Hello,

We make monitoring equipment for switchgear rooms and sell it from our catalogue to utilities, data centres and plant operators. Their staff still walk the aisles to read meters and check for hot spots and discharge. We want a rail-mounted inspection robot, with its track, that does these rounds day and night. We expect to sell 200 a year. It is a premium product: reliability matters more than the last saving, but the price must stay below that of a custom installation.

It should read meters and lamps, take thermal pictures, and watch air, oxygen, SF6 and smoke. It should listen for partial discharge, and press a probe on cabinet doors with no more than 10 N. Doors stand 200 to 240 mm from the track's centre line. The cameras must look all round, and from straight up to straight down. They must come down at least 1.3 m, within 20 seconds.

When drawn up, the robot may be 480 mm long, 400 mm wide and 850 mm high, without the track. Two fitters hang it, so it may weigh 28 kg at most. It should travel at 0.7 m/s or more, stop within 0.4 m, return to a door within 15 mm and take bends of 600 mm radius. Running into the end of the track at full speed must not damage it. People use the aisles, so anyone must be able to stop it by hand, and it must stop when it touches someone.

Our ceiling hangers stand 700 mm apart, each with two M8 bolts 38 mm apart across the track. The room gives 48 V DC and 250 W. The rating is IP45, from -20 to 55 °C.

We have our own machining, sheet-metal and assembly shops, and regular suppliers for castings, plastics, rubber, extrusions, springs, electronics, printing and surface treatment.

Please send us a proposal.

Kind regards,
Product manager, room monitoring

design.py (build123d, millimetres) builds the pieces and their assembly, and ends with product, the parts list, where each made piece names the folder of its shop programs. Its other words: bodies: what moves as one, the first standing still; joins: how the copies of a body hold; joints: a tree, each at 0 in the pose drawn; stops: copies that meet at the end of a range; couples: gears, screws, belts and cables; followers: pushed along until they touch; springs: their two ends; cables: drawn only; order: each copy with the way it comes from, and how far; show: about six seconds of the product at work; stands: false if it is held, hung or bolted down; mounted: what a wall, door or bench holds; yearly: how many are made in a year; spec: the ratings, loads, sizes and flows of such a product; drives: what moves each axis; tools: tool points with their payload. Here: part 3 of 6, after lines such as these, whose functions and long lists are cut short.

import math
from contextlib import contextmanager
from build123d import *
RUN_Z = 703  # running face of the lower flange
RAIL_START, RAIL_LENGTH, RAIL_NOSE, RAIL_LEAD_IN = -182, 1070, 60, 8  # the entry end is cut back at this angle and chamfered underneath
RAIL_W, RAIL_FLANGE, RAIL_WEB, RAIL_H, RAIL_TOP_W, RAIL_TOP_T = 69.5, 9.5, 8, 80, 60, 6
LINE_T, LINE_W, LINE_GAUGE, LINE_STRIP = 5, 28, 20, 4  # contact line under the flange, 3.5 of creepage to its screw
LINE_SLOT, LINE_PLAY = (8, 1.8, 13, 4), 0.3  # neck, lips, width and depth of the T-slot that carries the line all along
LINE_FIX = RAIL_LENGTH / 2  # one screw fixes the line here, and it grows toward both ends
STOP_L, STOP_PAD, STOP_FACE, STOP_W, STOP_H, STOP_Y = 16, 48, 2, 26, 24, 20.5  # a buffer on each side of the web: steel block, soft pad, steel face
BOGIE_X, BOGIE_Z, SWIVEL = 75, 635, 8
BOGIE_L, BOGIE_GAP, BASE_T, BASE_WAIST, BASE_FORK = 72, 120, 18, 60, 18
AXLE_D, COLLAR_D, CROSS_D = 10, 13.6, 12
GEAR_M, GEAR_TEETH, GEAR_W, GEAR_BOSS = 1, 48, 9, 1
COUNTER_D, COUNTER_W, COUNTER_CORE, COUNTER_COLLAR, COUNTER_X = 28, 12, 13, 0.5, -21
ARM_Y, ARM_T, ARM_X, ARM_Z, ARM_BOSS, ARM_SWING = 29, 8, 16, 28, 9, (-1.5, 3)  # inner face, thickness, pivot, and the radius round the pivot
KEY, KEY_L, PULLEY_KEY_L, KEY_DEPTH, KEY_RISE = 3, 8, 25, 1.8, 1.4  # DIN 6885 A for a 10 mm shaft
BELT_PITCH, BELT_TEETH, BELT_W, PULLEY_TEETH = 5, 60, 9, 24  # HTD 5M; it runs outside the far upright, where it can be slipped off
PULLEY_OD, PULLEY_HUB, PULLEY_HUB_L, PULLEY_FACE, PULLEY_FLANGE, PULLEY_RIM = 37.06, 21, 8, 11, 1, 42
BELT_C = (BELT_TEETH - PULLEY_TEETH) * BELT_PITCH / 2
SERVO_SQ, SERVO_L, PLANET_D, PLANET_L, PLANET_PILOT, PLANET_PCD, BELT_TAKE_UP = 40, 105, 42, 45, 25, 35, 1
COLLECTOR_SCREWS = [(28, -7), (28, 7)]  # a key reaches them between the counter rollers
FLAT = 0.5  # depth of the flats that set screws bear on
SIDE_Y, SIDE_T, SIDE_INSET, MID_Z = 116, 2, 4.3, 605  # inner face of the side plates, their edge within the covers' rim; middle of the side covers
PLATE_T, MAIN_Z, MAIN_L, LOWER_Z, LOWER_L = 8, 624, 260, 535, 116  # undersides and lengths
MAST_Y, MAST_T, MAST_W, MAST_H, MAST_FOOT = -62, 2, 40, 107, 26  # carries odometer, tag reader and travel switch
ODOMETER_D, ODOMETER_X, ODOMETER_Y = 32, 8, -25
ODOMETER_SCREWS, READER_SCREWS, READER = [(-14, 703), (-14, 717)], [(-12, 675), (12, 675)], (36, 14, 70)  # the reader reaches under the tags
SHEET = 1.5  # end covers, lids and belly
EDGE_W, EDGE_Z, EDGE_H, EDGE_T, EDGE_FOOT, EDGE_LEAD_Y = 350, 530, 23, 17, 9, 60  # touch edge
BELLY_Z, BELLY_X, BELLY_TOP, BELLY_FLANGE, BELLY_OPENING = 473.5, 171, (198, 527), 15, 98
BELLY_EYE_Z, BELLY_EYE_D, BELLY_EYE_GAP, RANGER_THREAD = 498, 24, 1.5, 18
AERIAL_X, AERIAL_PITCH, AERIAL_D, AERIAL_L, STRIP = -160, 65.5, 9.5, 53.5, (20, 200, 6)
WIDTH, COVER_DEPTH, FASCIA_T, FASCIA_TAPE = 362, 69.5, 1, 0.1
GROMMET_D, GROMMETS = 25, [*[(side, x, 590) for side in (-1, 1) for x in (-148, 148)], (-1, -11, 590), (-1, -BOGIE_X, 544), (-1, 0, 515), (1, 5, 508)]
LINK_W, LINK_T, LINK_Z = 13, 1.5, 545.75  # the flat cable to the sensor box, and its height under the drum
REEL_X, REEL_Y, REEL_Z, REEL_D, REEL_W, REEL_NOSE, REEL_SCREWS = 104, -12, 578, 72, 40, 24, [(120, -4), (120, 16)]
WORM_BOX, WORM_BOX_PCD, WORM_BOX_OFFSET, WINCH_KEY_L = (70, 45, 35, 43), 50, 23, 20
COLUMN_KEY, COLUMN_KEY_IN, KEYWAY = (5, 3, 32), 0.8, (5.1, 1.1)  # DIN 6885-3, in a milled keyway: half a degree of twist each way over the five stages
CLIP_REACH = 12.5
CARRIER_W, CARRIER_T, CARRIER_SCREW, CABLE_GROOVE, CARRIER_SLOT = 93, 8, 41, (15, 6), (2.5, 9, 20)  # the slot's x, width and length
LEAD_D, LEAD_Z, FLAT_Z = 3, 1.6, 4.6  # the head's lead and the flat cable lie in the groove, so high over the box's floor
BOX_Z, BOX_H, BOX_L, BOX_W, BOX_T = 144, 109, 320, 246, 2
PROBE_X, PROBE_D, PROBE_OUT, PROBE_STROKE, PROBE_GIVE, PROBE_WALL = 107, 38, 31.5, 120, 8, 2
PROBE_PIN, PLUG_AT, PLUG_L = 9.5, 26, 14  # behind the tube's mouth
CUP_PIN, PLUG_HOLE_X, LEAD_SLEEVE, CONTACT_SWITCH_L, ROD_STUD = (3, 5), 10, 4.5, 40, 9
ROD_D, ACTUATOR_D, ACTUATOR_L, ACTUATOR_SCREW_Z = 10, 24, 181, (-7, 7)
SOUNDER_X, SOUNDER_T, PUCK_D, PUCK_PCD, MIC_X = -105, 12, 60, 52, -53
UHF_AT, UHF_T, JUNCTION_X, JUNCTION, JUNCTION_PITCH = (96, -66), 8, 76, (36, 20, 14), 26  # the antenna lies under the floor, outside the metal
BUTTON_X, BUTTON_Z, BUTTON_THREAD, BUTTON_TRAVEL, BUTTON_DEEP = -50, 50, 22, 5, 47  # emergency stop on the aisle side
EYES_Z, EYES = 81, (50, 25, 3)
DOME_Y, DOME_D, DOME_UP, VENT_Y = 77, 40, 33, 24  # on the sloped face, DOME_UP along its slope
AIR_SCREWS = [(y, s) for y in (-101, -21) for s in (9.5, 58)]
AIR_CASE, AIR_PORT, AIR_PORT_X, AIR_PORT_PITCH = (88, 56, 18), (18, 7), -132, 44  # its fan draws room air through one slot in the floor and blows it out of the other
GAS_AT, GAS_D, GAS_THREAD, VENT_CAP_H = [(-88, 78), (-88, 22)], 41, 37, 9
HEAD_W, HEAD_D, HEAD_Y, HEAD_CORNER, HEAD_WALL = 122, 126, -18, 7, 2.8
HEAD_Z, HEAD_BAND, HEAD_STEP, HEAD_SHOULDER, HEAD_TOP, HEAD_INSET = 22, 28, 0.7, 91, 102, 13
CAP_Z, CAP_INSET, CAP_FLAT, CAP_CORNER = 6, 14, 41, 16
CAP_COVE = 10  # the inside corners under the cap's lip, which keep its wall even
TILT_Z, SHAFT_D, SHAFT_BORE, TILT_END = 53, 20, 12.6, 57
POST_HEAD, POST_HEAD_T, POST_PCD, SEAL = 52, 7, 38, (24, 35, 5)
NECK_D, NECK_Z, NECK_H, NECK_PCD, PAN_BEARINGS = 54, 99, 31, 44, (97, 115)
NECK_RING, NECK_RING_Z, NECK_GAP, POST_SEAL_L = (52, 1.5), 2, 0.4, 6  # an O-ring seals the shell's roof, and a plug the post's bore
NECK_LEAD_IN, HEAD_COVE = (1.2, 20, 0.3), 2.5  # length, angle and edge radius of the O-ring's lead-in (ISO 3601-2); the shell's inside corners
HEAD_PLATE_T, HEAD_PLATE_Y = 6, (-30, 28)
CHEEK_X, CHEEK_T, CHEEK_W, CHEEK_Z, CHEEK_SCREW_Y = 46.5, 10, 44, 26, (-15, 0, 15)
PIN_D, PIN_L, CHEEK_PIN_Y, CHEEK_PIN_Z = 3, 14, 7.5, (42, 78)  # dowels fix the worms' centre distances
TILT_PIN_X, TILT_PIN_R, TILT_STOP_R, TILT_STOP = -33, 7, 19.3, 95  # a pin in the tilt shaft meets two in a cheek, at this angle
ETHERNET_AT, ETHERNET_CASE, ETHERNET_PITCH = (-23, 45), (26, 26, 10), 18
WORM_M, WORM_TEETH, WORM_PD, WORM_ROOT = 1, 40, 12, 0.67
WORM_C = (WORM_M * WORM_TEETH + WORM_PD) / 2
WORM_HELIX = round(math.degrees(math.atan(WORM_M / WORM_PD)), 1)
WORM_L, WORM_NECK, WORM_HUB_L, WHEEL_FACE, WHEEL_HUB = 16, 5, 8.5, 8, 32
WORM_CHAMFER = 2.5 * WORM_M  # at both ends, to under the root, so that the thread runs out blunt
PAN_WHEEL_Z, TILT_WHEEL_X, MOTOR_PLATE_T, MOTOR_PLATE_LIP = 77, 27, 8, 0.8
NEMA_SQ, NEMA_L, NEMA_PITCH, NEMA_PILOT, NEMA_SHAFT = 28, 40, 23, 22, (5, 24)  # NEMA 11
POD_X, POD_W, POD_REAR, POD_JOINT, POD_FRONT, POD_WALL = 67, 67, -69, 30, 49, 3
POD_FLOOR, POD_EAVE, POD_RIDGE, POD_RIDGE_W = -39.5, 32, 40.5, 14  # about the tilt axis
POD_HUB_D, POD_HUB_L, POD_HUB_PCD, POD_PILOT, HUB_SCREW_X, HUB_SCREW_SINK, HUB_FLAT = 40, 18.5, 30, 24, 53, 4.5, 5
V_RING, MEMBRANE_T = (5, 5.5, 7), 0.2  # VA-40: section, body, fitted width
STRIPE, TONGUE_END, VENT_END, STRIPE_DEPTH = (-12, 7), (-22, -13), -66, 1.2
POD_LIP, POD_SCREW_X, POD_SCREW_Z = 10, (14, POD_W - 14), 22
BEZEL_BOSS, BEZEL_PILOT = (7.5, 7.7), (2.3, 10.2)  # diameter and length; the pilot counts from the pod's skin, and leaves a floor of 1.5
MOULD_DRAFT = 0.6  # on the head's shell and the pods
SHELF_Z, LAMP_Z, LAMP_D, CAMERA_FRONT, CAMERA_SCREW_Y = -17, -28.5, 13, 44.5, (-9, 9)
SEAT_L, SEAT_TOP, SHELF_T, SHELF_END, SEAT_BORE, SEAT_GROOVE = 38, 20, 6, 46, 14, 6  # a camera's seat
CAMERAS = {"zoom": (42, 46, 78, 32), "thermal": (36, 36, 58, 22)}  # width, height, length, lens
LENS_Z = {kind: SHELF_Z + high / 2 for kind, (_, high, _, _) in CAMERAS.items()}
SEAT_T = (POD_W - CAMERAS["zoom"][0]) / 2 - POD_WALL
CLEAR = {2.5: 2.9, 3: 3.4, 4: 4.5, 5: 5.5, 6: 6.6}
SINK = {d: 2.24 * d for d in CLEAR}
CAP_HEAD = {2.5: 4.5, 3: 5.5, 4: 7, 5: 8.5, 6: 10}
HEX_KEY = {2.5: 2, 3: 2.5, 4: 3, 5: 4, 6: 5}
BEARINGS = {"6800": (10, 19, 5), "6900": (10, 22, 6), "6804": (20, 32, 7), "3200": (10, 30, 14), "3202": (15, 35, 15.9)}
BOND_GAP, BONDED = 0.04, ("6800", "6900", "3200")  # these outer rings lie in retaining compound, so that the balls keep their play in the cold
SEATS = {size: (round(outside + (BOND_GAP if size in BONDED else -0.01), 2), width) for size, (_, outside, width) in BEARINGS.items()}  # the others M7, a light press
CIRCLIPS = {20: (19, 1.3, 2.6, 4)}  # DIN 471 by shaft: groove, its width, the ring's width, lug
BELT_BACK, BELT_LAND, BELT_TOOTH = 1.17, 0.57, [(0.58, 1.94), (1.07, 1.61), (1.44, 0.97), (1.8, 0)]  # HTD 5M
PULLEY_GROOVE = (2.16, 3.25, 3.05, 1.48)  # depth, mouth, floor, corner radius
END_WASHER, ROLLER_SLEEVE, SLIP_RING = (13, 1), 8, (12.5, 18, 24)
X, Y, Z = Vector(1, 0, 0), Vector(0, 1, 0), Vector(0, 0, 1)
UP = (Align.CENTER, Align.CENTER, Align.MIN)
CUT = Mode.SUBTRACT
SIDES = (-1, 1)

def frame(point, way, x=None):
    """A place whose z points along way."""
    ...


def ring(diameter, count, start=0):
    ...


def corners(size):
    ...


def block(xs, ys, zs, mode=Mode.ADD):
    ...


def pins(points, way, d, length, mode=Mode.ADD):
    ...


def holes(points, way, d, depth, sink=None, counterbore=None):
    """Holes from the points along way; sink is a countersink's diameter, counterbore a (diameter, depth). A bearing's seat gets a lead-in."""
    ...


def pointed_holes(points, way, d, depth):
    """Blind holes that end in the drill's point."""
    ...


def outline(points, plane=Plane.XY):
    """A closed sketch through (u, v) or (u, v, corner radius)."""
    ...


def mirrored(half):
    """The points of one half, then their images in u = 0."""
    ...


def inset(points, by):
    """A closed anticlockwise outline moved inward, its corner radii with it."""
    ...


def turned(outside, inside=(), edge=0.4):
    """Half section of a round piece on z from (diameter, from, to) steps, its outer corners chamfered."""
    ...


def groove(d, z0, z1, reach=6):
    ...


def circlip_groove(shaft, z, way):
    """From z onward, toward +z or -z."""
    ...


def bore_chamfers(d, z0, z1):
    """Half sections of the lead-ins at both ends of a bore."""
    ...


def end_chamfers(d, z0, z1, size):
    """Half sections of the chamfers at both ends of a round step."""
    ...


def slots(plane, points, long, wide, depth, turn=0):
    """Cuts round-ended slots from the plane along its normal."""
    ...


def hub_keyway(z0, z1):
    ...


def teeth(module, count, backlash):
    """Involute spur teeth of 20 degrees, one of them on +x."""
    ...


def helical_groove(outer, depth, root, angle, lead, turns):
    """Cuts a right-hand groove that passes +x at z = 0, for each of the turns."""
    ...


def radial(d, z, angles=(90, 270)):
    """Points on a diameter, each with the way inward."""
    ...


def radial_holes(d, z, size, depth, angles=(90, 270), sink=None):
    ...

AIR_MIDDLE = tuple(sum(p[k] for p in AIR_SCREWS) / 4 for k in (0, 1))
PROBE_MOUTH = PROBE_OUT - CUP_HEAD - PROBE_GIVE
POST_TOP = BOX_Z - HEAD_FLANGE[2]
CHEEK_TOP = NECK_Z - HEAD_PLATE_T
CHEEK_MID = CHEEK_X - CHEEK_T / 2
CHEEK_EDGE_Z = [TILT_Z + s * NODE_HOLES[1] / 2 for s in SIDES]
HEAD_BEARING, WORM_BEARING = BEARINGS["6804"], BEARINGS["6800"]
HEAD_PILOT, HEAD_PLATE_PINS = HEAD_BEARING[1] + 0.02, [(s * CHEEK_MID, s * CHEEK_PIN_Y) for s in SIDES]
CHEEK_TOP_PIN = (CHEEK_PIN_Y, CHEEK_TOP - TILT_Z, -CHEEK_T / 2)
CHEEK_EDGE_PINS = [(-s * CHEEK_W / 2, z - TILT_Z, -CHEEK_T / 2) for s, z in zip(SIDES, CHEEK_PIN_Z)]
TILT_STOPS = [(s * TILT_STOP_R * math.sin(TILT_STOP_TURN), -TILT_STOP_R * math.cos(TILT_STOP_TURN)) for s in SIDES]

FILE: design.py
def make_pan_post():
    """The head turns about it; the face that meets the flange is z = 0."""
    low, shoulder, clip = (z - POST_TOP for z in (PAN_WHEEL_Z - WHEEL_FACE / 2, PAN_BEARINGS[1] + HEAD_BEARING[2], PAN_BEARINGS[0]))
    with BuildPart() as post:
        revolve(turned([(SHAFT_D, low, shoulder), (SEAL[0], shoulder, -POST_HEAD_T), (POST_HEAD, -POST_HEAD_T, 0), (SHAFT_D, 0, 3)], [(SHAFT_BORE, low, 3)]), Axis.Z)
        circlip_groove(SHAFT_D, clip + 0.05, -1)
        circlip_groove(SHAFT_D, low + 2 * WHEEL_FACE, 1)  # the worm wheel stops on this one
        block((-SHAFT_D, SHAFT_D), (-SHAFT_D, FLAT - SHAFT_D / 2), (low + WHEEL_FACE, low + 2 * WHEEL_FACE), CUT)
        holes([(x, y, 0) for x, y in ring(POST_PCD, 4, 45)], -Z, 4, POST_HEAD_T)
    return post.part


def make_pan_neck():
    shoulder = PAN_BEARINGS[1] + HEAD_BEARING[2] - NECK_Z
    with BuildPart() as neck:
        revolve(turned([(NECK_D, 0, NECK_H)], [(SEATS["6804"][0], 0, shoulder), (29, shoulder, NECK_H - SEAL[2]), (SEAL[1], NECK_H - SEAL[2], NECK_H)]), Axis.Z)
        groove(NECK_RING[0], NECK_RING_Z - 1, NECK_RING_Z + 1)
        holes([(x, y, 0) for x, y in ring(NECK_PCD, 4, 45)], Z, 4, 10)
    return neck.part


def make_pan_spacer():
    high = PAN_BEARINGS[1] - PAN_BEARINGS[0] - HEAD_BEARING[2]
    with BuildPart() as spacer:
        revolve(turned([(23.6, 0, high)], [(SHAFT_D + 0.2, 0, high)], edge=0), Axis.Z)
    return spacer.part


def make_head_plate():
    rear, front = HEAD_PLATE_Y
    with BuildPart() as plate:
        extrude(outline(mirrored([(CHEEK_X, rear, 3), (CHEEK_X, front, 3)])), HEAD_PLATE_T)
        holes([(0, 0, HEAD_PLATE_T)], -Z, 29.5, HEAD_PLATE_T, counterbore=(HEAD_PILOT, NECK_Z - PAN_BEARINGS[0] + 0.1))
        holes([(x, y, 0) for x, y in ring(NECK_PCD, 4, 45)], Z, CLEAR[4], HEAD_PLATE_T)
        holes([(s * CHEEK_MID, y, HEAD_PLATE_T) for s in SIDES for y in CHEEK_SCREW_Y[:2]], -Z, CLEAR[3], HEAD_PLATE_T, sink=SINK[3])
        holes([(s * CHEEK_MID, CHEEK_SCREW_Y[2], 0) for s in SIDES], Z, CLEAR[3], HEAD_PLATE_T)
        holes([(x, y, 0) for x, y in HEAD_PLATE_PINS], Z, PIN_D, HEAD_PLATE_T)
    return plate.part


def make_cheek():
    """Carries a tilt bearing; about the tilt axis, its outer face z = 0 and its y upward."""
    low, top = CHEEK_Z - TILT_Z, CHEEK_TOP - TILT_Z
    with BuildPart() as cheek:
        block((-CHEEK_W / 2, CHEEK_W / 2), (low, top), (-CHEEK_T, 0))
        holes([(0, 0, 0)], -Z, 29, CHEEK_T, counterbore=SEATS["6804"])
        holes([(x, top, -CHEEK_T / 2) for x in CHEEK_SCREW_Y], -Y, 3, 10)
        holes([(0, low, -CHEEK_T / 2)], Y, 3, 8.5)  # the drill's point stays clear of the bearing's seat
        for s in SIDES:
            holes([(s * CHEEK_W / 2, z - TILT_Z, -CHEEK_T / 2) for z in CHEEK_EDGE_Z], -s * X, 3, 9)
        pointed_holes([CHEEK_TOP_PIN], -Y, PIN_D, 10)
        for spot, way in zip(CHEEK_EDGE_PINS, (-X, X)):
            pointed_holes([spot], way, PIN_D, 8)
        holes([(x, y, 0) for x, y in TILT_STOPS], -Z, PIN_D, CHEEK_T)
    return cheek.part


STEPPERS = [(-WORM_C, PAN_WHEEL_Z), (TILT_WHEEL_X, TILT_Z - WORM_C)]
HOME_SWITCHES = [(0, PAN_WHEEL_Z + WHEEL_FACE), (TILT_WHEEL_X - WHEEL_FACE, TILT_Z)]
MOTOR_PLATE_SCREWS = [(s * CHEEK_MID, z) for s, z in zip(SIDES, CHEEK_EDGE_Z)]
MOTOR_PLATE_PINS = [(s * CHEEK_MID, z) for s, z in zip(SIDES, CHEEK_PIN_Z)]
ETHERNET_SCREWS = [(ETHERNET_AT[0] + s * ETHERNET_PITCH / 2, ETHERNET_AT[1]) for s in SIDES]


def make_motor_plate():
    """About the tilt axis, its y upward; z = 0 lies on the cheeks."""
    def spots(points):
        return [(x, z - TILT_Z, 0) for x, z in points]

    low, step, top = STEPPERS[1][1] - 16 - TILT_Z, CHEEK_Z - TILT_Z, CHEEK_TOP - TILT_Z - 0.2
    with BuildPart() as plate:
        extrude(outline([(-CHEEK_X, step, 2), (2, step, 6), (10, low, 2), (CHEEK_X - 2, low, 2), (CHEEK_X, step), (CHEEK_X, top, 2), (-CHEEK_X, top, 2)]), MOTOR_PLATE_T)
        seats = [(x, y, MOTOR_PLATE_T) for x, y, _ in spots(STEPPERS)]  # a motor's pilot and its worm's bearing share one bore
        holes(seats, -Z, 16.5, MOTOR_PLATE_T)
        holes(seats, -Z, WORM_BEARING[1] + BOND_GAP, MOTOR_PLATE_T - MOTOR_PLATE_LIP)
        holes(seats, -Z, NEMA_PILOT + 0.1, MOTOR_PLATE_T - MOTOR_PLATE_LIP - WORM_BEARING[2])
        holes(spots([(x + i, z + j) for x, z in STEPPERS for i, j in corners((NEMA_PITCH,) * 2)]), Z, CLEAR[2.5], MOTOR_PLATE_T, sink=SINK[2.5])
        holes(spots(MOTOR_PLATE_SCREWS), Z, CLEAR[3], MOTOR_PLATE_T)
        holes(spots(HOME_SWITCHES), Z, 5, MOTOR_PLATE_T)
        holes(spots(ETHERNET_SCREWS), Z, CLEAR[3], MOTOR_PLATE_T, sink=SINK[3])
        holes(spots([(0, 69), (22, 80)]), Z, 12, MOTOR_PLATE_T)  # for the leads
        round_pin, slotted_pin = spots(MOTOR_PLATE_PINS)
        holes([round_pin], Z, PIN_D, MOTOR_PLATE_T)
        slots(Plane.XY, [slotted_pin], PIN_D + 1, PIN_D, MOTOR_PLATE_T)
    return plate.part


def worm_wheel_blank():
    half = WHEEL_FACE / 2
    bore = (SHAFT_D, -half, half + WHEEL_FACE)
    return turned([(WORM_M * (WORM_TEETH + 2), -half, half), (WHEEL_HUB, half, half + WHEEL_FACE)], [bore], edge=0) - bore_chamfers(*bore)


WORM_BACKLASH = 0.04


def make_worm_wheel():
    twist = math.degrees(WHEEL_FACE * math.tan(math.radians(WORM_HELIX)) / (WORM_M * WORM_TEETH / 2))
    start = Pos(0, 0, -WHEEL_FACE / 2) * Rot(0, 0, -twist / 2) * teeth(WORM_M, WORM_TEETH, WORM_BACKLASH)
    with BuildPart() as wheel:
        add(Solid.extrude_linear_with_rotation(start, (0, 0, 0), (0, 0, WHEEL_FACE), twist))
        pins([(0, 0, WHEEL_FACE / 2)], Z, WHEEL_HUB, WHEEL_FACE)
        holes([(0, 0, -WHEEL_FACE / 2)], Z, SHAFT_D, 2 * WHEEL_FACE)
        revolve(bore_chamfers(SHAFT_D, -WHEEL_FACE / 2, 1.5 * WHEEL_FACE), Axis.Z, mode=CUT)
        radial_holes(WHEEL_HUB, WHEEL_FACE, 4, 7, (90,))
    return wheel.part


WORM_LEAD, WORM_OD = math.pi * WORM_M, WORM_PD + 2 * WORM_M
WORM_HUB = -WORM_L / 2 - WORM_NECK - WORM_HUB_L
WORM_COLLAR = -CHEEK_W / 2 - MOTOR_PLATE_LIP
WORM_START, WORM_BORE_L = WORM_COLLAR - WORM_BEARING[2], NEMA_SHAFT[1]


def worm_blank():
    neck = -WORM_L / 2 - WORM_NECK
    return turned([(WORM_BEARING[0] - BOND_GAP, WORM_START, WORM_COLLAR), (12.6, WORM_COLLAR, WORM_HUB), (WORM_OD, WORM_HUB, neck),
                   (WORM_OD - 2 * WORM_CHAMFER, neck, -WORM_L / 2), (WORM_OD, -WORM_L / 2, WORM_L / 2)], edge=0) - end_chamfers(WORM_OD, -WORM_L / 2, WORM_L / 2, WORM_CHAMFER)


def make_worm():
    """About the middle of its thread. At -z it runs in a bearing of its own, which keeps its thrust off the motor."""
    with BuildPart() as worm:
        revolve(worm_blank(), Axis.Z)
        helical_groove(WORM_OD, 2.25 * WORM_M, WORM_ROOT, 40, WORM_LEAD, range(-3, 3))
        holes([(0, 0, WORM_START)], Z, NEMA_SHAFT[0], WORM_BORE_L)
        holes([(WORM_OD / 2, 0, WORM_HUB + WORM_HUB_L / 2)], -X, 3, WORM_OD / 2)
    return worm.part


LEAD_SLOT = (-8, 30, 8)  # its middle, length and width


def make_tilt_shaft():
    """Along z, which is the robot's x; the hubs' flats are toward +x, the worm wheel's toward -y."""
    with BuildPart() as shaft:
        revolve(turned([(SHAFT_D, -TILT_END, TILT_END)], [(SHAFT_BORE, -TILT_END, TILT_END)]), Axis.Z)
        for s in SIDES:
            circlip_groove(SHAFT_D, s * (CHEEK_X - 0.05), s)
            block((SHAFT_D / 2 - FLAT, SHAFT_D), (-SHAFT_D, SHAFT_D), [s * HUB_SCREW_X + i * HUB_FLAT / 2 for i in SIDES], CUT)  # its closed end keeps the pod on
        circlip_groove(SHAFT_D, TILT_WHEEL_X - 1.5 * WHEEL_FACE, -1)  # the worm wheel stops on this one
        radial_holes(SHAFT_D, TILT_PIN_X, PIN_D, SHAFT_D / 4, (0,))
        block((-SHAFT_D, SHAFT_D), (-SHAFT_D, FLAT - SHAFT_D / 2), (TILT_WHEEL_X - 1.5 * WHEEL_FACE, TILT_WHEEL_X - WHEEL_FACE / 2), CUT)
        with BuildSketch(Plane.XZ):  # the pods' leads enter here
            with Locations((0, LEAD_SLOT[0])):
                SlotOverall(*LEAD_SLOT[1:], rotation=90)
        extrude(amount=-SHAFT_D, mode=CUT)
    return shaft.part


HUB_X = POD_X - POD_HUB_L


def make_pod_hub():
    """Along z, outward; it reaches through the shell's wall to the tilt shaft."""
    seat = TILT_END - HUB_X
    with BuildPart() as hub:
        revolve(turned([(POD_HUB_D, 0, POD_HUB_L), (POD_PILOT, POD_HUB_L, POD_HUB_L + 2)], [(SHAFT_D, 0, seat), (14, seat, POD_HUB_L + 2)]), Axis.Z)
        holes([(x, y, 0) for x, y in POD_HUB_HOLES], Z, CLEAR[3], POD_HUB_L, counterbore=(6.2, HUB_SCREW_SINK))
        radial_holes(POD_HUB_D, HUB_SCREW_X - HUB_X, 4, 11, (270,))
    return hub.part


def head_section(z, smaller=0.0, corner=None):
    with BuildSketch(Plane.XY.offset(z)) as section:
        with Locations((0, HEAD_Y)):
            RectangleRounded(HEAD_W - 2 * smaller, HEAD_D - 2 * smaller, corner or max(HEAD_CORNER - smaller, 4))
    return section.sketch


LEAN = math.tan(math.radians(MOULD_DRAFT))


def head_wall(z, smaller=0.0):
    return head_section(z, smaller + (z - HEAD_Z) * LEAN)


def head_body():
    with BuildPart() as body:
        loft([head_wall(HEAD_BAND, HEAD_STEP), head_wall(HEAD_SHOULDER, HEAD_STEP), head_section(HEAD_TOP, HEAD_INSET)], ruled=True)
        fillet([e for e in body.edges() if min(v.Z for v in e.vertices()) > HEAD_SHOULDER - 0.1 and abs(e.vertices()[0].Z - e.vertices()[-1].Z) < 0.1], 5)
        loft([head_wall(HEAD_Z), head_wall(HEAD_BAND)], ruled=True)
    return body.part


def head_room():
    """The room in the shell, with the holes in its roof. The neck's O-ring enters its hole from below."""
    bore, (long, angle, edge) = (NECK_D + NECK_GAP) / 2, NECK_LEAD_IN
    mouth = bore + long * math.tan(math.radians(angle))
    with BuildPart() as room:
        loft([head_wall(HEAD_Z, HEAD_WALL), head_wall(HEAD_SHOULDER - 1, HEAD_WALL), head_section(NECK_Z, HEAD_INSET)], ruled=True)
        fillet([e for e in room.edges().filter_by(Plane.XY) if e.center().Z > HEAD_Z + 1], HEAD_COVE)
        revolve(outline([(0, NECK_Z - 1), (mouth + 1, NECK_Z - 1), (mouth + 1, NECK_Z), (mouth, NECK_Z, edge), (bore, NECK_Z + long, edge), (bore, HEAD_TOP), (0, HEAD_TOP)], Plane.XZ), Axis.Z)
        pins([(s * CHEEK_MID, CHEEK_SCREW_Y[2], NECK_Z) for s in SIDES], Z, CLEAR[3], HEAD_TOP - NECK_Z)
    return room.part


def hub_opening(side, reach=HEAD_W / 2 + 1):
    with BuildPart() as opening:
        pins([(side * HEAD_W / 3, 0, TILT_Z)], side * X, POD_HUB_D + 2, reach - HEAD_W / 3)
    return opening.part


def make_head_shell():
    """About the pan axis, at the robot's own heights."""
    with BuildPart() as shell:
        add(head_body())
        add([head_room(), *map(hub_opening, SIDES)], mode=CUT)
    return shell.part

def make_head_cap():
    with BuildPart() as cap:
        loft([head_section(0, CAP_FLAT), head_section(CAP_Z, CAP_INSET, CAP_CORNER), head_section(HEAD_Z)], ruled=True)
        extrude(head_section(HEAD_Z, HEAD_WALL + 0.3), 3)
        loft([head_section(HEAD_WALL, CAP_FLAT), head_section(CAP_Z + 2, CAP_INSET + 0.5, CAP_CORNER), head_section(HEAD_Z - 3.5, HEAD_WALL + 2.3, CAP_COVE),
              head_section(HEAD_Z + 3, HEAD_WALL + 2.3)], ruled=True, mode=CUT)
        pins([(s * CHEEK_MID, 0, CAP_Z) for s in SIDES], Z, 9.5, CHEEK_Z - CAP_Z)
        holes([(s * CHEEK_MID, 0, 0) for s in SIDES], Z, CLEAR[3], CHEEK_Z, counterbore=(6.2, CHEEK_Z - 3))
    return cap.part


# A pod is built about the tilt axis, its inner face x = 0; the one at -x is the mirror image.
POD_OUTLINE = [(0, POD_FLOOR, 9), (POD_W, POD_FLOOR, 9), (POD_W, POD_EAVE, 11), ((POD_W + POD_RIDGE_W) / 2, POD_RIDGE, 15),
               ((POD_W - POD_RIDGE_W) / 2, POD_RIDGE, 15), (0, POD_EAVE, 11)]
VENT_OUTLINE = [(VENT_END, STRIPE[0]), (TONGUE_END[0] - 4, STRIPE[0]), (TONGUE_END[1] - 4, STRIPE[1]), (VENT_END, STRIPE[1])]
TONGUE_OUTLINE = [(TONGUE_END[0], STRIPE[0]), (POD_JOINT + 1, STRIPE[0]), (POD_JOINT + 1, STRIPE[1]), (TONGUE_END[1], STRIPE[1])]
POD_HUB_HOLES = ring(POD_HUB_PCD, 3, 90)
# The mould draws a little aslant, so that the hub's wall stays square and the outer one takes both drafts.
POD_SIDE = Plane((POD_W, 0, 0), x_dir=(2 * LEAN, 1, 0), z_dir=(1, -2 * LEAN, 0)).offset(-2 * LEAN * POD_JOINT)
POD_SCREWS = [*[(Vector(x, POD_JOINT - POD_LIP / 2, POD_FLOOR + LEAN * POD_LIP / 2), Vector(0, LEAN, 1).normalized()) for x in POD_SCREW_X],
              (Vector(0, POD_JOINT - POD_LIP / 2, POD_SCREW_Z), X)]


def pod_section(y, smaller=0.0):
    return outline(inset(POD_OUTLINE, smaller), Plane.XZ.offset(-y))


def pod_body(under=0.0):
    """The solid pod, or with under the room in it."""
    taper = (POD_JOINT - POD_REAR - under) * LEAN
    with BuildPart() as body:
        loft([pod_section(POD_JOINT, under), Pos(-taper, 0, 0) * pod_section(POD_REAR + under, under + taper)], ruled=True)
        fillet(body.edges().group_by(Axis.Y)[0], 1.5)
    return body.part


def make_pod(side, drilled=True):
    with BuildPart() as pod:
        add(pod_body())
        add(pod_body(POD_WALL), mode=CUT)
        extrude(outline(TONGUE_OUTLINE, POD_SIDE), STRIPE_DEPTH, both=True, mode=CUT)
        extrude(outline(VENT_OUTLINE, POD_SIDE), FASCIA_T + MEMBRANE_T, both=True, mode=CUT)
        extrude(outline(inset(VENT_OUTLINE, 2), POD_SIDE), POD_WALL + 1, both=True, mode=CUT)
        if drilled:
            holes([(0, 0, 0)], X, POD_PILOT + 0.3, POD_WALL)
            holes([(0, y, z) for y, z in POD_HUB_HOLES], X, CLEAR[3], POD_WALL)
            for spot, way in POD_SCREWS:
                holes([spot - way], way, CLEAR[3], POD_WALL + 2)
        if side < 0:
            mirror(pod.part, Plane.YZ, mode=Mode.REPLACE)
    return pod.part


def make_camera_seat():
    """About the tilt axis."""
    low = SHELF_Z - SHELF_T
    with BuildPart() as seat:
        block((-SEAT_L / 2, SEAT_L / 2), (low, SEAT_TOP), (0, SEAT_T))
        block((-SEAT_L / 2, SEAT_L / 2), (low, SHELF_Z), (0, SHELF_END - POD_WALL))
        block((-SEAT_L, SEAT_L), (-SEAT_GROOVE / 2, SEAT_GROOVE / 2), (SEAT_T - SEAT_GROOVE, SEAT_T), CUT)  # for the camera's lead
        holes([(0, 0, 0)], Z, SEAT_BORE, SEAT_T)
        holes([(x, y, 0) for x, y in POD_HUB_HOLES], Z, 3, SEAT_T)
        holes([(x, low, POD_W / 2 - POD_WALL) for x in CAMERA_SCREW_Y], Y, CLEAR[3], SHELF_T)
    return seat.part


def make_zoom_pod():
    return make_pod(-1)


def make_thermal_pod():
    return make_pod(1)


def make_bezel(side, camera):
    """Front of a pod, with the tongue that runs back along the pod's side."""
    lens, middle, wall = CAMERAS[camera][3], POD_W / 2, POD_FRONT - 4
    with BuildPart() as bezel:
        extrude(pod_section(POD_FRONT), POD_FRONT - POD_JOINT)
        fillet(bezel.edges().group_by(Axis.Y)[-1], 2)
        extrude(pod_section(POD_JOINT, POD_WALL + 0.4), POD_LIP)
        extrude(pod_section(wall, POD_WALL + 2.2), wall - POD_JOINT + POD_LIP, mode=CUT)
        extrude(outline(inset(TONGUE_OUTLINE, 0.25), POD_SIDE.offset(-0.05)), 0.15 - STRIPE_DEPTH)
        for spot, way in POD_SCREWS:
            pins([spot + way * (POD_WALL + 1)], way, *BEZEL_BOSS)
            holes([spot], way, *BEZEL_PILOT)
        holes([(middle, POD_FRONT, LENS_Z[camera])], -Y, lens, 4, counterbore=(lens + 4.4, 2))
        holes([(middle, POD_FRONT, LAMP_Z)], -Y, LAMP_D + 0.2, 13)
        if side < 0:
            mirror(bezel.part, Plane.YZ, mode=Mode.REPLACE)
    return bezel.part


def make_zoom_bezel():
    return make_bezel(-1, "zoom")


def make_thermal_bezel():
    return make_bezel(1, "thermal")


def make_pod_vent():
    """Perforated insert; its x and y are the pod's y and z."""
    middle, pitch = sum(STRIPE) / 2, 4.6
    spots = [(VENT_END + 4 + (k + row % 2 / 2) * pitch, middle + (row - 1.5) * 3.8, 0) for row in range(4) for k in range(8 + row // 2)]
    with BuildPart() as vent:
        extrude(outline(inset(VENT_OUTLINE, 0.25)), FASCIA_T)
        holes(spots, Z, 3, FASCIA_T)
    return vent.part


# ======== Standard parts ========

def hexagon(across, z0, z1, mode=Mode.ADD):
    with BuildSketch(Plane.XY.offset(z0)) as section:
        RegularPolygon(across / 2, 6, major_radius=False)
    extrude(section.sketch, z1 - z0, mode=mode)


def make_round(outside, inside=(), edge=0.0):
    """A plain round part from (diameter, from, to) steps."""
    with BuildPart() as piece:
        revolve(turned(outside, inside, edge), Axis.Z)
    return piece.part


def make_pin(d, length):
    return make_round([(d, 0, length)], edge=d / 10)


def make_coil(wire, outer, length):
    """A compression spring at its fitted length."""
    return make_round([(outer, 0, length)], [(outer - 2 * wire, 0, length)])


def make_screw(kind, d, length):
    if kind == "Hex":
        return make_hex_screw(d, length)
    r, tip = d / 2, 0.12 * d
    shank = [(0, -length), (r - tip, -length), (r, tip - length)]
    if kind == "Cap":
        head, top, key = [(r, 0), (CAP_HEAD[d] / 2, 0), (CAP_HEAD[d] / 2, 0.9 * d), (0.45 * CAP_HEAD[d], d)], d, HEX_KEY[d]
    elif kind == "Button":
        head, top, key = [(r, 0), (0.95 * d, 0), (0.95 * d, 0.08 * d), (0.8 * d, 0.4 * d, 0.6 * d), (0.42 * d, 0.55 * d)], 0.55 * d, 0.63 * d
    elif kind == "Countersunk":
        head, top, key = [(r, r - SINK[d] / 2), (SINK[d] / 2, 0)], 0, 0.63 * d
    elif kind == "Tapping":
        shank = [(0, -length), (0.1 * d, -length), (r, 0.8 * d - length)]
        head, top, key = [(r, 0), (0.95 * d, 0), (0.95 * d, 0.48 * d), (0.63 * d, 0.83 * d)], 0.83 * d, 0.6 * d
    elif kind == "Washer":
        wide, thick = END_WASHER
        head, top, key = [(r, 0), (wide / 2, 0), (wide / 2, thick), (0.95 * d, thick), (0.8 * d, thick + 0.4 * d), (0.42 * d, thick + 0.55 * d)], thick + 0.55 * d, 0.63 * d
    else:
        head, top, key = [(r, 0)], 0, r
    with BuildPart() as screw:
        revolve(outline([*shank, *head, (0, top)], Plane.XZ), Axis.Z)
        hexagon(key, top, top - 0.4 * d, CUT)
    return screw.part


def make_hex_screw(d, length):
    with BuildPart() as screw:
        revolve(outline([(0, -length), (0.38 * d, -length), (d / 2, 0.12 * d - length), (d / 2, 0), (0, 0)], Plane.XZ), Axis.Z)
        hexagon(1.75 * d, 0, 0.7 * d)
    return screw.part


def make_lock_nut(d, across, thick, high):
    with BuildPart() as nut:
        add(make_nut(d, across, thick))
        revolve(turned([(0.9 * across, thick, high)], [(d, thick, high)], edge=0.08 * d), Axis.Z)
    return nut.part


def make_nut(d, across, thick):
    with BuildPart() as nut:
        hexagon(across, 0, thick)
        holes([(0, 0, 0)], Z, d, thick)
    return nut.part


def make_inner_ring(size):
    bore, outside, width = BEARINGS[size]
    return make_round([(bore + 0.32 * (outside - bore), 0, width)], [(bore, 0, width)], 0.3)


def make_outer_ring(size):
    bore, outside, width = BEARINGS[size]
    return make_round([(outside, 0, width)], [(bore + 0.32 * (outside - bore) + 0.2, 0, width)], 0.3)


def make_key(length):
    """Lies in its seat on a 10 mm shaft along z."""
    with BuildPart() as key:
        with BuildSketch(Plane.YZ.offset(AXLE_D / 2 - KEY_DEPTH)):
            SlotOverall(length, KEY, rotation=90)
        extrude(amount=KEY)
    return key.part


def make_column_key():
    """Lies along z, with its inner face on x = 0."""
    wide, high, long = COLUMN_KEY
    with BuildPart() as key:
        with BuildSketch(Plane.YZ):
            SlotOverall(long, wide, rotation=90)
        extrude(amount=high)
    return key.part


def make_circlip(shaft):
    d, slot, wide, lug = CIRCLIPS[shaft]
    inner, gap = d / 2, 0.9 * lug
    with BuildPart() as clip:
        with BuildSketch():
            with Locations((0, 0.2 * wide)):
                Circle(inner + 0.8 * wide)
            with Locations((0, -inner - lug / 2)):
                Rectangle(gap + 2 * lug, 3 * lug)
            Circle(inner + lug, mode=Mode.INTERSECT)
            Circle(inner, mode=CUT)
            Rectangle(gap, 2 * inner, align=(Align.CENTER, Align.MAX), mode=CUT)
            with Locations(*[(s * (gap + lug) / 2, -inner - lug / 4) for s in SIDES]):
                Circle(lug / 4, mode=CUT)
        extrude(amount=slot - 0.1)
    return clip.part


def make_o_ring(bore, cord):
    with BuildPart() as seal:
        Torus((bore + cord) / 2, cord / 2)
    return seal.part


def make_v_ring():
    """It is stretched over the hub. Its back lies on a pod at z = 0, and its lip presses on the head's shell."""
    (section, body, fitted), r = V_RING, POD_HUB_D / 2 - 0.5
    with BuildPart() as seal:
        revolve(outline([(r, 0), (r + section, 0), (r + section, body - 1.5), (r + 1, body - 0.7), (r + section - 0.6, fitted - 0.6), (r + section - 0.9, fitted + 0.2),
                         (r, body)], Plane.XZ), Axis.Z)
    return seal.part


def make_vent_membrane():
    with BuildPart() as membrane:
        extrude(outline(inset(VENT_OUTLINE, 0.25)), MEMBRANE_T)
    return membrane.part


def make_spring_pin():
    d, length = CUP_PIN
    with BuildPart() as pin:
        revolve(turned([(d, -length, 0)], [(0.6 * d, -length, 0)], edge=0.2), Axis.Z)
        block((0, d), (-0.15, 0.15), (-length, 0), CUT)
    return pin.part


def make_shaft_seal():
    shaft, outside, width = (size / 2 for size in SEAL)
    with BuildPart() as seal:
        revolve(outline([(shaft, 0.6), (shaft + 1.5, 0), (shaft + 1.8, 3.6), (outside - 1.4, 3.6), (outside - 1.4, 0), (outside, 0),
                         (outside, 2 * width), (shaft + 0.6, 2 * width)], Plane.XZ), Axis.Z)
    return seal.part


BELLY_POST_L = LOWER_Z - BELLY_Z - SHEET


def make_belly_post():
    with BuildPart() as post:
        hexagon(7, 0, BELLY_POST_L)
        pins([(0, 0, BELLY_POST_L)], Z, 4, 6)
        holes([(0, 0, 0)], Z, 4, 10)
    return post.part


def make_cable_clip():
    """Its screw is at the origin; it holds the flat cable and the head's lead, which run along x."""
    with BuildPart() as clip:
        block((-5, 5), (-CLIP_REACH, 5), (0, 2))
        block((-5, 5), [s * (LINK_W / 2 + 2) - CLIP_REACH for s in SIDES], (0, FLAT_Z + 3))
        block((-5, 5), [s * LINK_W / 2 - CLIP_REACH for s in SIDES], (0, FLAT_Z + LINK_T / 2), CUT)
        holes([(0, 0, 0)], Z, 4.3, 2)
    return clip.part


def make_notch_seal():
    """Fills the well's notch round both cables, and the cables' clamp presses its flange on the well's outer face, which is x = 0."""
    wide, deep = CABLE_GROOVE
    with BuildPart() as seal:
        block((-BOX_T, 0), (-wide / 2 - 0.3, wide / 2 + 0.3), (0, deep + 1.3))
        block((0, 1.2), (-wide / 2 - 1, wide / 2 + 1), (0, deep + 2))
        block((-BOX_T, wide), (-LINK_W / 2, LINK_W / 2), (FLAT_Z - LINK_T / 2, FLAT_Z + LINK_T / 2), CUT)
        holes([(-BOX_T, 0, LEAD_Z)], X, LEAD_D, wide)
    return seal.part


PULLEY_SCREW_Z = (PULLEY_HUB_L - PULLEY_FLANGE) / 2


def make_pulley(flanged):
    """The motor's has flanges and a set screw; the cross shaft's has a keyway, and no flange for the belt to climb."""
    deep, mouth, floor, corner = PULLEY_GROOVE
    rim, first, end = PULLEY_OD / 2, PULLEY_HUB_L, PULLEY_HUB_L + PULLEY_FACE
    gap = outline([(rim + 0.3, mouth / 2), (rim - deep, floor / 2, corner), (rim - deep, -floor / 2, corner), (rim + 0.3, -mouth / 2)], Plane.XY.offset(first))
    with BuildPart() as pulley:
        revolve(turned([(PULLEY_HUB, 0, first), (PULLEY_OD, first, end)], edge=0), Axis.Z)
        extrude([Rot(0, 0, 360 * (k + 0.5) / PULLEY_TEETH - CROSS_TURN) * gap for k in range(PULLEY_TEETH)], PULLEY_FACE, mode=CUT)
        if flanged:
            pins([(0, 0, first - PULLEY_FLANGE), (0, 0, end)], Z, PULLEY_RIM, PULLEY_FLANGE)
            radial_holes(PULLEY_HUB, PULLEY_SCREW_Z, 4, PULLEY_HUB / 2, (0,))
        else:
            hub_keyway(0, end)
        holes([(0, 0, 0)], Z, AXLE_D, end + PULLEY_FLANGE)
    return pulley.part


def make_belt():
    """Round two equal pulleys, at the origin and along +x."""
    radius, half = PULLEY_TEETH * BELT_PITCH / (2 * math.pi), BELT_TEETH * BELT_PITCH / 2

    def spot(along, out):
        way, along = (1, along) if along < half else (-1, along - half)
        turn = max(along - BELT_C, 0) / radius
        return BELT_C / 2 + way * (min(along, BELT_C) - BELT_C / 2 + (radius + out) * math.sin(turn)), way * (radius + out) * math.cos(turn)

    tooth = [(-u, h) for u, h in BELT_TOOTH[::-1]] + BELT_TOOTH
    with BuildPart() as belt:
        with BuildSketch():
            with Locations((BELT_C / 2, 0)):
                SlotCenterToCenter(BELT_C, 2 * (radius + BELT_BACK))
            Polygon(*[spot((k + 0.5) * BELT_PITCH + u, -BELT_LAND - h) for k in range(BELT_TEETH) for u, h in tooth][::-1], align=None, mode=CUT)
        extrude(amount=BELT_W / 2, both=True)
    return belt.part


# ======== Bought units ========

def make_case(size, screws=(), corner=3):
    """A boxed unit that stands on z = 0, with M3 threads in its foot."""
    with BuildPart() as case:
        with BuildSketch():
            RectangleRounded(*size[:2], corner)
        extrude(amount=size[2])
        if screws:
            holes([(x, y, 0) for x, y in screws], Z, 3, 7)
    return case.part


def pair(pitch):
    return [(-pitch / 2, 0), (pitch / 2, 0)]


def sockets(name, size, faces_only=False):
    """Adds a socket wherever a cable ends on a unit of that size, or only on its top and bottom."""
    ends = [(c["d"], PLACES[name][0].inverse() * frame(at, Vector(way) * out)) for c in CABLES for (_, at, way), out in ((c["through"][0], 1), (c["through"][-1], -1))]
    ends = [(d, spot) for d, spot in ends if all(abs(p) < s / 2 + 0.1 for p, s in zip(spot.position - Z * size[2] / 2, size))]
    for wider, mode in ((4, Mode.ADD), (0.6, CUT)):
        for d, spot in ends:
            if not faces_only or abs(turn(spot, Z)[2]) > 0.99:
                with Locations(spot):
                    Box(d + wider, d + wider, 3, align=UP, mode=mode)


def make_unit(name, size, pitch, finned=True):
    with BuildPart() as case:
        add(make_case(size, pair(pitch)))
        if finned:
            with BuildSketch(Plane.XY.offset(size[2])):
                with GridLocations(5, 1, size[0] // 15 + 1, 1):
                    Rectangle(2.5, size[1])
            extrude(amount=-4, mode=CUT)
        sockets(name, size)
    return case.part


def grommet_ways(k):
    """Diameter and place of each cable that passes straight through a grommet."""
    local = PLACES[f"Grommet {k}"][0].inverse()
    runs = [(c["d"], *[(local * Pos(*at)).position for _, at, _ in ends]) for c in CABLES for ends in zip(c["through"], c["through"][1:])]
    return [(d, (a.X, a.Y)) for d, a, b in runs if a.Z * b.Z < 0 and math.hypot(a.X, a.Y) < GROMMET_D / 2]


def make_grommet(k):
    """Its outer flange lies on the side plate at z = 0."""
    with BuildPart() as grommet:
        revolve(turned([(GROMMET_D + 4, -SIDE_T - 2, -SIDE_T), (GROMMET_D, -SIDE_T, 0), (GROMMET_D + 6, 0, 2)], edge=0.6), Axis.Z)
        for d, spot in grommet_ways(k):
            holes([(*spot, 2)], -Z, d, SIDE_T + 4)
    return grommet.part


def make_junction():
    """The flat cable and the head's lead are plugged into its +y side."""
    with BuildPart() as case:
        add(make_case(JUNCTION, pair(JUNCTION_PITCH)))
        block((-LINK_W / 2 - 1, LINK_W / 2 + 1), (JUNCTION[1] / 2 - 4, JUNCTION[1]), (0, FLAT_Z + 3), CUT)
        sockets("Cable junction", JUNCTION, True)
    return case.part


REEL_THREADS = [(REEL_X - x, MAIN_Z - REEL_Z, y - REEL_Y) for x, y in REEL_SCREWS]


def make_cable_reel():
    """About its spool, which lies with its spring and slip ring inside the case; y is upward, and the cable leaves along +x."""
    mouth, foot = LINK_Z - REEL_Z, REEL_THREADS[0][0]
    with BuildPart() as reel:
        revolve(turned([(REEL_D, 0, REEL_W)], edge=1), Axis.Z)
        block((foot - 8, foot + 8), (0, MAIN_Z - REEL_Z), (1, REEL_W - 1))
        block((0, REEL_NOSE), (-REEL_D / 2, mouth + 4), [s * (LINK_W / 2 + 3) - REEL_Y for s in SIDES])
        block((REEL_NOSE - 6, REEL_NOSE), (mouth - LINK_T, mouth + LINK_T), [s * (LINK_W / 2 + 0.5) - REEL_Y for s in SIDES], CUT)
        holes(REEL_THREADS, -Y, 4, 10)
        sockets("Cable reel", (REEL_D, REEL_D, REEL_W), True)
    return reel.part


# The emergency stop's collar lies on the wall at z = 0.
BUTTON_COLLAR, BUTTON_STEM, BUTTON_HEAD, BUTTON_NECK = (29.5, 11), 18, (40, 20, 39), 13


def make_button_body():
    with BuildPart() as body:
        revolve(turned([(BUTTON_THREAD, -BUTTON_NECK, 0), (BUTTON_COLLAR[0], 0, BUTTON_COLLAR[1])], edge=0.6), Axis.Z)
        holes([(0, 0, BUTTON_COLLAR[1])], -Z, BUTTON_STEM + 0.3, BUTTON_TRAVEL + 3)
    return body.part


def make_button_head():
    d, low, top = BUTTON_HEAD
    with BuildPart() as head:
        revolve(outline([(0, BUTTON_COLLAR[1] - 2), (BUTTON_STEM / 2, BUTTON_COLLAR[1] - 2), (BUTTON_STEM / 2, low), (d / 2, low, 1.5), (d / 2, top, 9.5), (0, top)], Plane.XZ), Axis.Z)
    return head.part


def make_button_contacts():
    with BuildPart() as contacts:
        block(*[(-BUTTON_COLLAR[0] / 2, BUTTON_COLLAR[0] / 2)] * 2, (-BUTTON_NECK - 6, -BUTTON_NECK))
        for s in SIDES:
            block((s * 0.15, s * 9.85), (-19, 19), (-BUTTON_DEEP, -BUTTON_NECK - 6))
    return contacts.part


def motor_can(size, z0, z1):
    with BuildSketch(Plane.XY.offset(z0)) as section:
        Rectangle(size, size)
        chamfer(section.vertices(), size / 10)
    return extrude(section.sketch, z1 - z0, mode=Mode.PRIVATE)


MOTOR_SHAFT_L = 30


def make_travel_motor():
    with BuildPart() as motor:
        revolve(turned([(PLANET_D, -PLANET_L, 0), (PLANET_PILOT, 0, 2)]), Axis.Z)
        add(motor_can(SERVO_SQ, -PLANET_L - SERVO_L, -PLANET_L))
        holes([(0, 0, 2)], -Z, AXLE_D + 0.1, 22)
        holes([(x, y, 0) for x, y in ring(PLANET_PCD, 4, 45)], -Z, 4, 9)
    return motor.part


def make_motor_shaft(d, length):
    with BuildPart() as shaft:
        revolve(turned([(d, -19.9, length)], edge=0.3), Axis.Z)
        block((d / 2 - FLAT, d), (-d, d), (4, length), CUT)
    return shaft.part


def make_lift_motor():
    """Its output runs along z from the flange; the motor lies along -x."""
    long, deep, above, below = WORM_BOX
    with BuildPart() as motor:
        extrude(outline(mirrored([(long / 2, -below, 6), (long / 2, above, 14)])), deep)
        add(frame((-long / 2, -WORM_BOX_OFFSET, deep / 2), -X, Z) * motor_can(SERVO_SQ, 0, SERVO_L))
        holes([(0, 0, 0)], Z, 20.1, deep)
        holes([(x, y, 0) for x, y in ring(WORM_BOX_PCD, 4, 45)], Z, 5, 9)
    return motor.part


def make_lift_output():
    with BuildPart() as output:
        revolve(turned([(20, 0.5, WORM_BOX[1])], [(AXLE_D, 0.5, WORM_BOX[1])]), Axis.Z)
        hub_keyway(0, WORM_BOX[1])
    return output.part


def make_stepper():
    with BuildPart() as motor:
        add(motor_can(NEMA_SQ, -NEMA_L, 0))
        pins([(0, 0, 0)], Z, NEMA_PILOT, 2)
        holes([(0, 0, 2)], -Z, NEMA_SHAFT[0] + 0.1, 22)
        holes([(x, y, 0) for x, y in corners((NEMA_PITCH,) * 2)], -Z, 2.5, 5)
    return motor.part


ROD_OUT = BOX_W + PROBE_MOUTH - PLUG_AT - PLUG_L - BOX_T  # from the far wall to the probe's plug


def make_push_rod_case():
    with BuildPart() as case:
        revolve(turned([(ACTUATOR_D, 0, ACTUATOR_L)], edge=1), Axis.Z)
        holes([(0, 0, ACTUATOR_L)], -Z, ROD_D + 0.1, PROBE_STROKE + 25)
        holes([(0, z, 0) for z in ACTUATOR_SCREW_Z], Z, 4, 8)
    return case.part


def make_contact_line():
    """Its back, z = 0, lies under the rail, and its rib slides in the rail's slot."""
    (neck, lip, wide, deep), span = LINE_SLOT, (RAIL_LEAD_IN, RAIL_LENGTH)
    with BuildPart() as line:
        block(span, (-LINE_W / 2, LINE_W / 2), (-LINE_T, 0))
        for across_rib, zs in ((neck, (0, lip + LINE_PLAY)), (wide, (lip + LINE_PLAY, deep - LINE_PLAY))):
            block(span, [s * (across_rib / 2 - LINE_PLAY) for s in SIDES], zs)
        for s in SIDES:
            block(span, (s * (LINE_GAUGE - LINE_STRIP) / 2, s * (LINE_GAUGE + LINE_STRIP) / 2), (-LINE_T - 1, -LINE_T))
        holes([(LINE_FIX, 0, -LINE_T)], Z, CLEAR[4], LINE_T + deep, sink=SINK[4])
    return line.part


COLLECTOR_FOOT, SHOE_Z = 5, RUN_Z - RAIL_FLANGE - LINE_T - 1 - BOGIE_Z - BASE_T


def make_collector():
    """Stands on a bogie's base, about its pivot."""
    x, half = COLLECTOR_SCREWS[1][0], LINE_W / 2
    with BuildPart() as collector:
        block((x - 8, x + 8), (-half, half), (0, 16))
        holes([(x, y, 16) for x, y in COLLECTOR_SCREWS], -Z, CLEAR[4], 16, counterbore=(8, 16 - COLLECTOR_FOOT))
        arm = [(x - 7, 10), (x - 7, 16), (4, SHOE_Z - 8), (14, SHOE_Z - 8), (14, SHOE_Z - 2), (11, SHOE_Z), (-11, SHOE_Z), (-14, SHOE_Z - 2), (-14, SHOE_Z - 8), (-4, SHOE_Z - 8)]
        for s in SIDES:
            extrude(outline(arm, Plane.XZ.offset(s * LINE_GAUGE / 2)), LINE_STRIP / 2, both=True)
    return collector.part


def make_counter_core():
    """The collar that bears on the arm is z = 0; a key goes in at the other end."""
    top = COUNTER_COLLAR + COUNTER_W
    with BuildPart() as core:
        revolve(turned([(6, -ARM_T, 0), (COUNTER_CORE, 0, top)], edge=0.3), Axis.Z)
        hexagon(4, top, top - 4, CUT)
    return core.part


def make_counter_roller():
    span = (COUNTER_COLLAR, COUNTER_COLLAR + COUNTER_W)
    return make_round([(COUNTER_D, *span)], [(COUNTER_CORE + 0.1, *span)], 1)


def make_rail_stop():
    """The steel block of a buffer; its pad is toward +x."""
    with BuildPart() as stop:
        block((-STOP_L / 2, STOP_L / 2), (-STOP_W / 2, STOP_W / 2), (0, STOP_H))
        holes([(0, 0, 0)], Z, 6, 15)
    return stop.part


def make_stop_layer(start, thick):
    """A buffer's pad, or the face on it, so far before the block."""
    with BuildPart() as layer:
        block((STOP_L / 2 + start, STOP_L / 2 + start + thick), (-STOP_W / 2, STOP_W / 2), (0.5, STOP_H))
    return layer.part


ODOMETER_Z, ODOMETER_W = RUN_Z + ODOMETER_D / 2, 12
ODOMETER_REACH = ODOMETER_Y - ODOMETER_W / 2 - MAST_Y
ODOMETER_FOOT = [(ODOMETER_X - x, z - ODOMETER_Z) for x, z in ODOMETER_SCREWS]


def make_odometer():
    """About the wheel's axis, standing on the mast."""
    with BuildPart() as odometer:
        block((ODOMETER_FOOT[0][0] - 6, ODOMETER_FOOT[0][0] + 6), (ODOMETER_FOOT[0][1] - 5, ODOMETER_FOOT[1][1] + 5), (0, 12))
        block((0, ODOMETER_FOOT[0][0]), (-7, 3), (6, 12))
        pins([(0, 0, 3)], Z, 24, ODOMETER_REACH - 8)
        holes([(0, 0, ODOMETER_REACH - 5)], -Z, 6.1, 12.1)
        holes([(x, y, 0) for x, y in ODOMETER_FOOT], Z, 3, 7)
    return odometer.part


def make_touch_edge():
    """Its back is x = 0."""
    with BuildPart() as edge:
        extrude(outline([(0, 0), (0, EDGE_H), (-EDGE_FOOT, EDGE_H), (-EDGE_FOOT, EDGE_H - 1), (-EDGE_T, EDGE_H - 3, 1), (-EDGE_T, 3, 1), (-EDGE_FOOT, 1), (-EDGE_FOOT, 0)], Plane.XZ), EDGE_W / 2, both=True)
    return edge.part


RANGER_L = 28


def make_ranger(face, proud, eye, gap=0.0):
    """Its collar lies on z = 0, round a domed eye; gap is the width of a groove between the two."""
    with BuildPart() as ranger:
        revolve(turned([(RANGER_THREAD, -RANGER_L, 0), (face, 0, proud)], edge=proud / 4), Axis.Z)
        revolve(outline([(0, proud), (eye / 2, proud), (eye / 4, proud + 2, 0.7 * eye), (0, proud + 2)], Plane.XZ), Axis.Z)
        if gap:
            groove(eye, proud - gap, proud, gap)
    return ranger.part


def make_twin_ranger():
    long, high, thick = EYES
    eyes = [(s * (long - high) / 2, 0, thick) for s in SIDES]
    with BuildPart() as ranger:
        with BuildSketch():
            SlotOverall(long, high)
        extrude(amount=thick)
        pins(eyes, Z, high - 4, 1.5)
        holes([(x, y, z + 1.5) for x, y, z in eyes], -Z, high - 8, 1)
        pins([(0, 0, 0)], -Z, 12, 16)
    return ranger.part


def make_aerial():
    """Its shoulder is z = 0."""
    with BuildPart() as aerial:
        revolve(outline([(0, -AERIAL_L), (AERIAL_D / 2 - 0.5, -AERIAL_L, 3.5), (AERIAL_D / 2 - 0.5, -14), (AERIAL_D / 2, -13), (AERIAL_D / 2, 0),
                         (3, 0), (3, 13), (0, 13)], Plane.XZ), Axis.Z)
    return aerial.part


SPEAKER = (84, 32, 14)


def make_speaker():
    with BuildPart() as speaker:
        with BuildSketch():
            SlotOverall(*SPEAKER[:2])
        extrude(amount=5)
        pins([(0, 0, 5)], Z, 26, SPEAKER[2] - 5)
        with BuildSketch():
            SlotOverall(SPEAKER[0] - 6, SPEAKER[1] - 6)
        extrude(amount=2, mode=CUT)
    return speaker.part


def make_smoke_sensor():
    """Its flange lies inside the wall, at z = 0."""
    with BuildPart() as sensor:
        revolve(outline([(0, -16), (DOME_D / 2 - 2, -16), (DOME_D / 2 - 2, -2), (DOME_D / 2 + 3, -2), (DOME_D / 2 + 3, 0), (DOME_D / 2, 0),
                         (DOME_D / 2, BOX_T), (DOME_D / 4 + 1, BOX_T + 5, DOME_D * 0.75), (0, BOX_T + 5)], Plane.XZ), Axis.Z)
    return sensor.part


AIR_FOOT = [(y - AIR_MIDDLE[0], s - AIR_MIDDLE[1]) for y, s in AIR_SCREWS]


def make_air_sensor():
    """Its two ports are in its -y side."""
    long, wide, thick = AIR_CASE
    with BuildPart() as sensor:
        add(make_case(AIR_CASE, AIR_FOOT))
        slots(Plane.XZ.offset(wide / 2), [(x, 11) for x, _ in pair(AIR_PORT_PITCH)], *AIR_PORT, -6)
    return sensor.part


def make_gas_module():
    return make_round([(GAS_THREAD, -8, 0), (GAS_D, 0, 43), (28, 43, 49), (20, 49, 59)], edge=0.6)


def make_puck(thick):
    """A round unit that is screwed to the box at z = 0."""
    with BuildPart() as puck:
        revolve(turned([(PUCK_D, 0, thick)], edge=1), Axis.Z)
        holes([(x, y, 0) for x, y in ring(PUCK_PCD, 3, 90)], Z, 3, 6)
    return puck.part


def make_camera(kind):
    """Its lens looks along +y from the origin."""
    wide, high, long, lens = CAMERAS[kind]
    with BuildPart() as camera:
        block((-wide / 2, wide / 2), (-long, -8), (-high / 2, high / 2))
        pins([(0, 0, 0)], -Y, lens + 3, 8)
        holes([(0, 0, 0)], -Y, lens - 4, 2)
        holes([(0, y - CAMERA_FRONT, -high / 2) for y in CAMERA_SCREW_Y], Z, 3, 6)
    return camera.part


# ======== Where each copy stands, what it moves with, and the order of assembly ========

PLACES, BODIES, JOINS, ORDER = {}, {"rail": []}, [], []
BENCHES = [ORDER]
SCREW_STANDARD = {"Cap": "ISO4762 M", "Button": "ISO7380 M", "Countersunk": "ISO10642 M", "Hex": "ISO4017 M", "Set": "ISO4026 M", "Tapping": "TAPPING "}
SCREWS = {}
HERE = Location()


def last(name):
    """The latest copy of a piece; a copy's own name stands for itself."""
    return f"{name}-{len(PLACES[name])}" if name in PLACES else name


def record(name, body, place):
    PLACES.setdefault(name, []).append(place)
    BODIES.setdefault(body, []).append(last(name))
    return last(name)


def turn(place, way):
    return [round(v, 4) for v in (place * Pos(way)).position - place.position]


def fit(name, body, places, way=Z, travel=30, join=None, rotor=None, then=(), **how):
    """Puts copies of a piece in. They leave along way, in their own axes, and then by further moves; rotor is the moving part of a bought unit, with its body."""
    steps = {}
    for place in places if isinstance(places, list) else [places]:
        copies = [record(name, body, place), *([record(*rotor, place)] if rotor else [])]
        steps.setdefault(tuple(turn(place, way)), []).extend(copies)
        if join:
            JOINS.append([copies[0], last(join[0]), join[1]])
    for way, copies in steps.items():
        moves = {"path": [[travel * v for v in way], *map(list, then)]} if then else {"from": list(way), "travel": travel}
        BENCHES[-1].append({"put": copies, **(how or moves)})


def screws(kind, d, length, body, base, points, way, then=(), locked=None, lock="thread lock"):
    """Screws at points of the place base, driven along way. Unless told otherwise, all are locked but the button and tapping screws of covers and boards."""
    locked = kind not in ("Button", "Tapping") if locked is None else locked
    name = f"{kind} screw {'' if kind == 'Tapping' else 'M'}{d}x{length}{f', {lock}' if locked else ''}"
    SCREWS[name] = (kind, d, length)
    fit(name, body, [base * frame(p, -way) for p in points], travel=length + 2, then=then)


def radial_screws(kind, thread, length, body, base, d, z, angles=(90, 270), **how):
    for spot, way in radial(d, z, angles):
        screws(kind, thread, length, body, base, [spot], way, locked=True, **how)


def set_screw(thread, length, body, base, shaft, z, angle, **how):
    """It bears on the flat of a shaft of that diameter."""
    radial_screws("Set", thread, length, body, base, shaft - 2 * FLAT + 2 * length, z, (angle,), **how)


def lay_switch(name, body, tip, thread, length, seat):
    """A proximity switch is screwed in until its gap is right, and locked; seat is how far behind its tip the nut bears."""
    fit(name, body, tip, -Z, seat + 2)
    fit(f"Switch nut M{thread}", body, tip * frame((0, 0, -seat), -Z), Z, length - seat + 2)


def clinch_nuts(body, base, points, way, sheet, then=()):
    fit("Clinch nut", body, [base * frame(p, way) for p in points], travel=3, join=(sheet, "press"), then=then)


def bearing(size, place, housing, bodies, way=Z):
    fit(f"Outer ring {size}", bodies[0], place, way, 20, (housing, "glue" if size in BONDED else "press"), (f"Inner ring {size}", bodies[1]))
    return last(f"Inner ring {size}")


def seated(shaft, *rings, held="press"):
    """A pressed ring's seat is k5, and is drawn at the ring's bore"""
    JOINS.extend([ring, last(shaft), held] for ring in rings)


@contextmanager
def aside(name, way, travel, **how):
    """What is put in meanwhile is built on its own bench, and then comes in from way."""
    BENCHES.append([])
    yield
    steps = BENCHES.pop()
    BENCHES[-1] += [{"group": name, "steps": steps}, {"put": [f"@{name}"], **(how or {"from": list(way), "travel": travel})}]


def flat(points, z=0.0):
    return [(x, y, z) for x, y in points]


SIDE_NAME, END_NAME, ROLLER_NAME = {-1: "near", 1: "far"}, {-1: "drive", 1: "idle"}, {-1: "rear", 1: "front"}
DECK = MAIN_Z + PLATE_T
CROSS_TURN = 180 / GEAR_TEETH  # puts a gap of each gear where its partner has a tooth
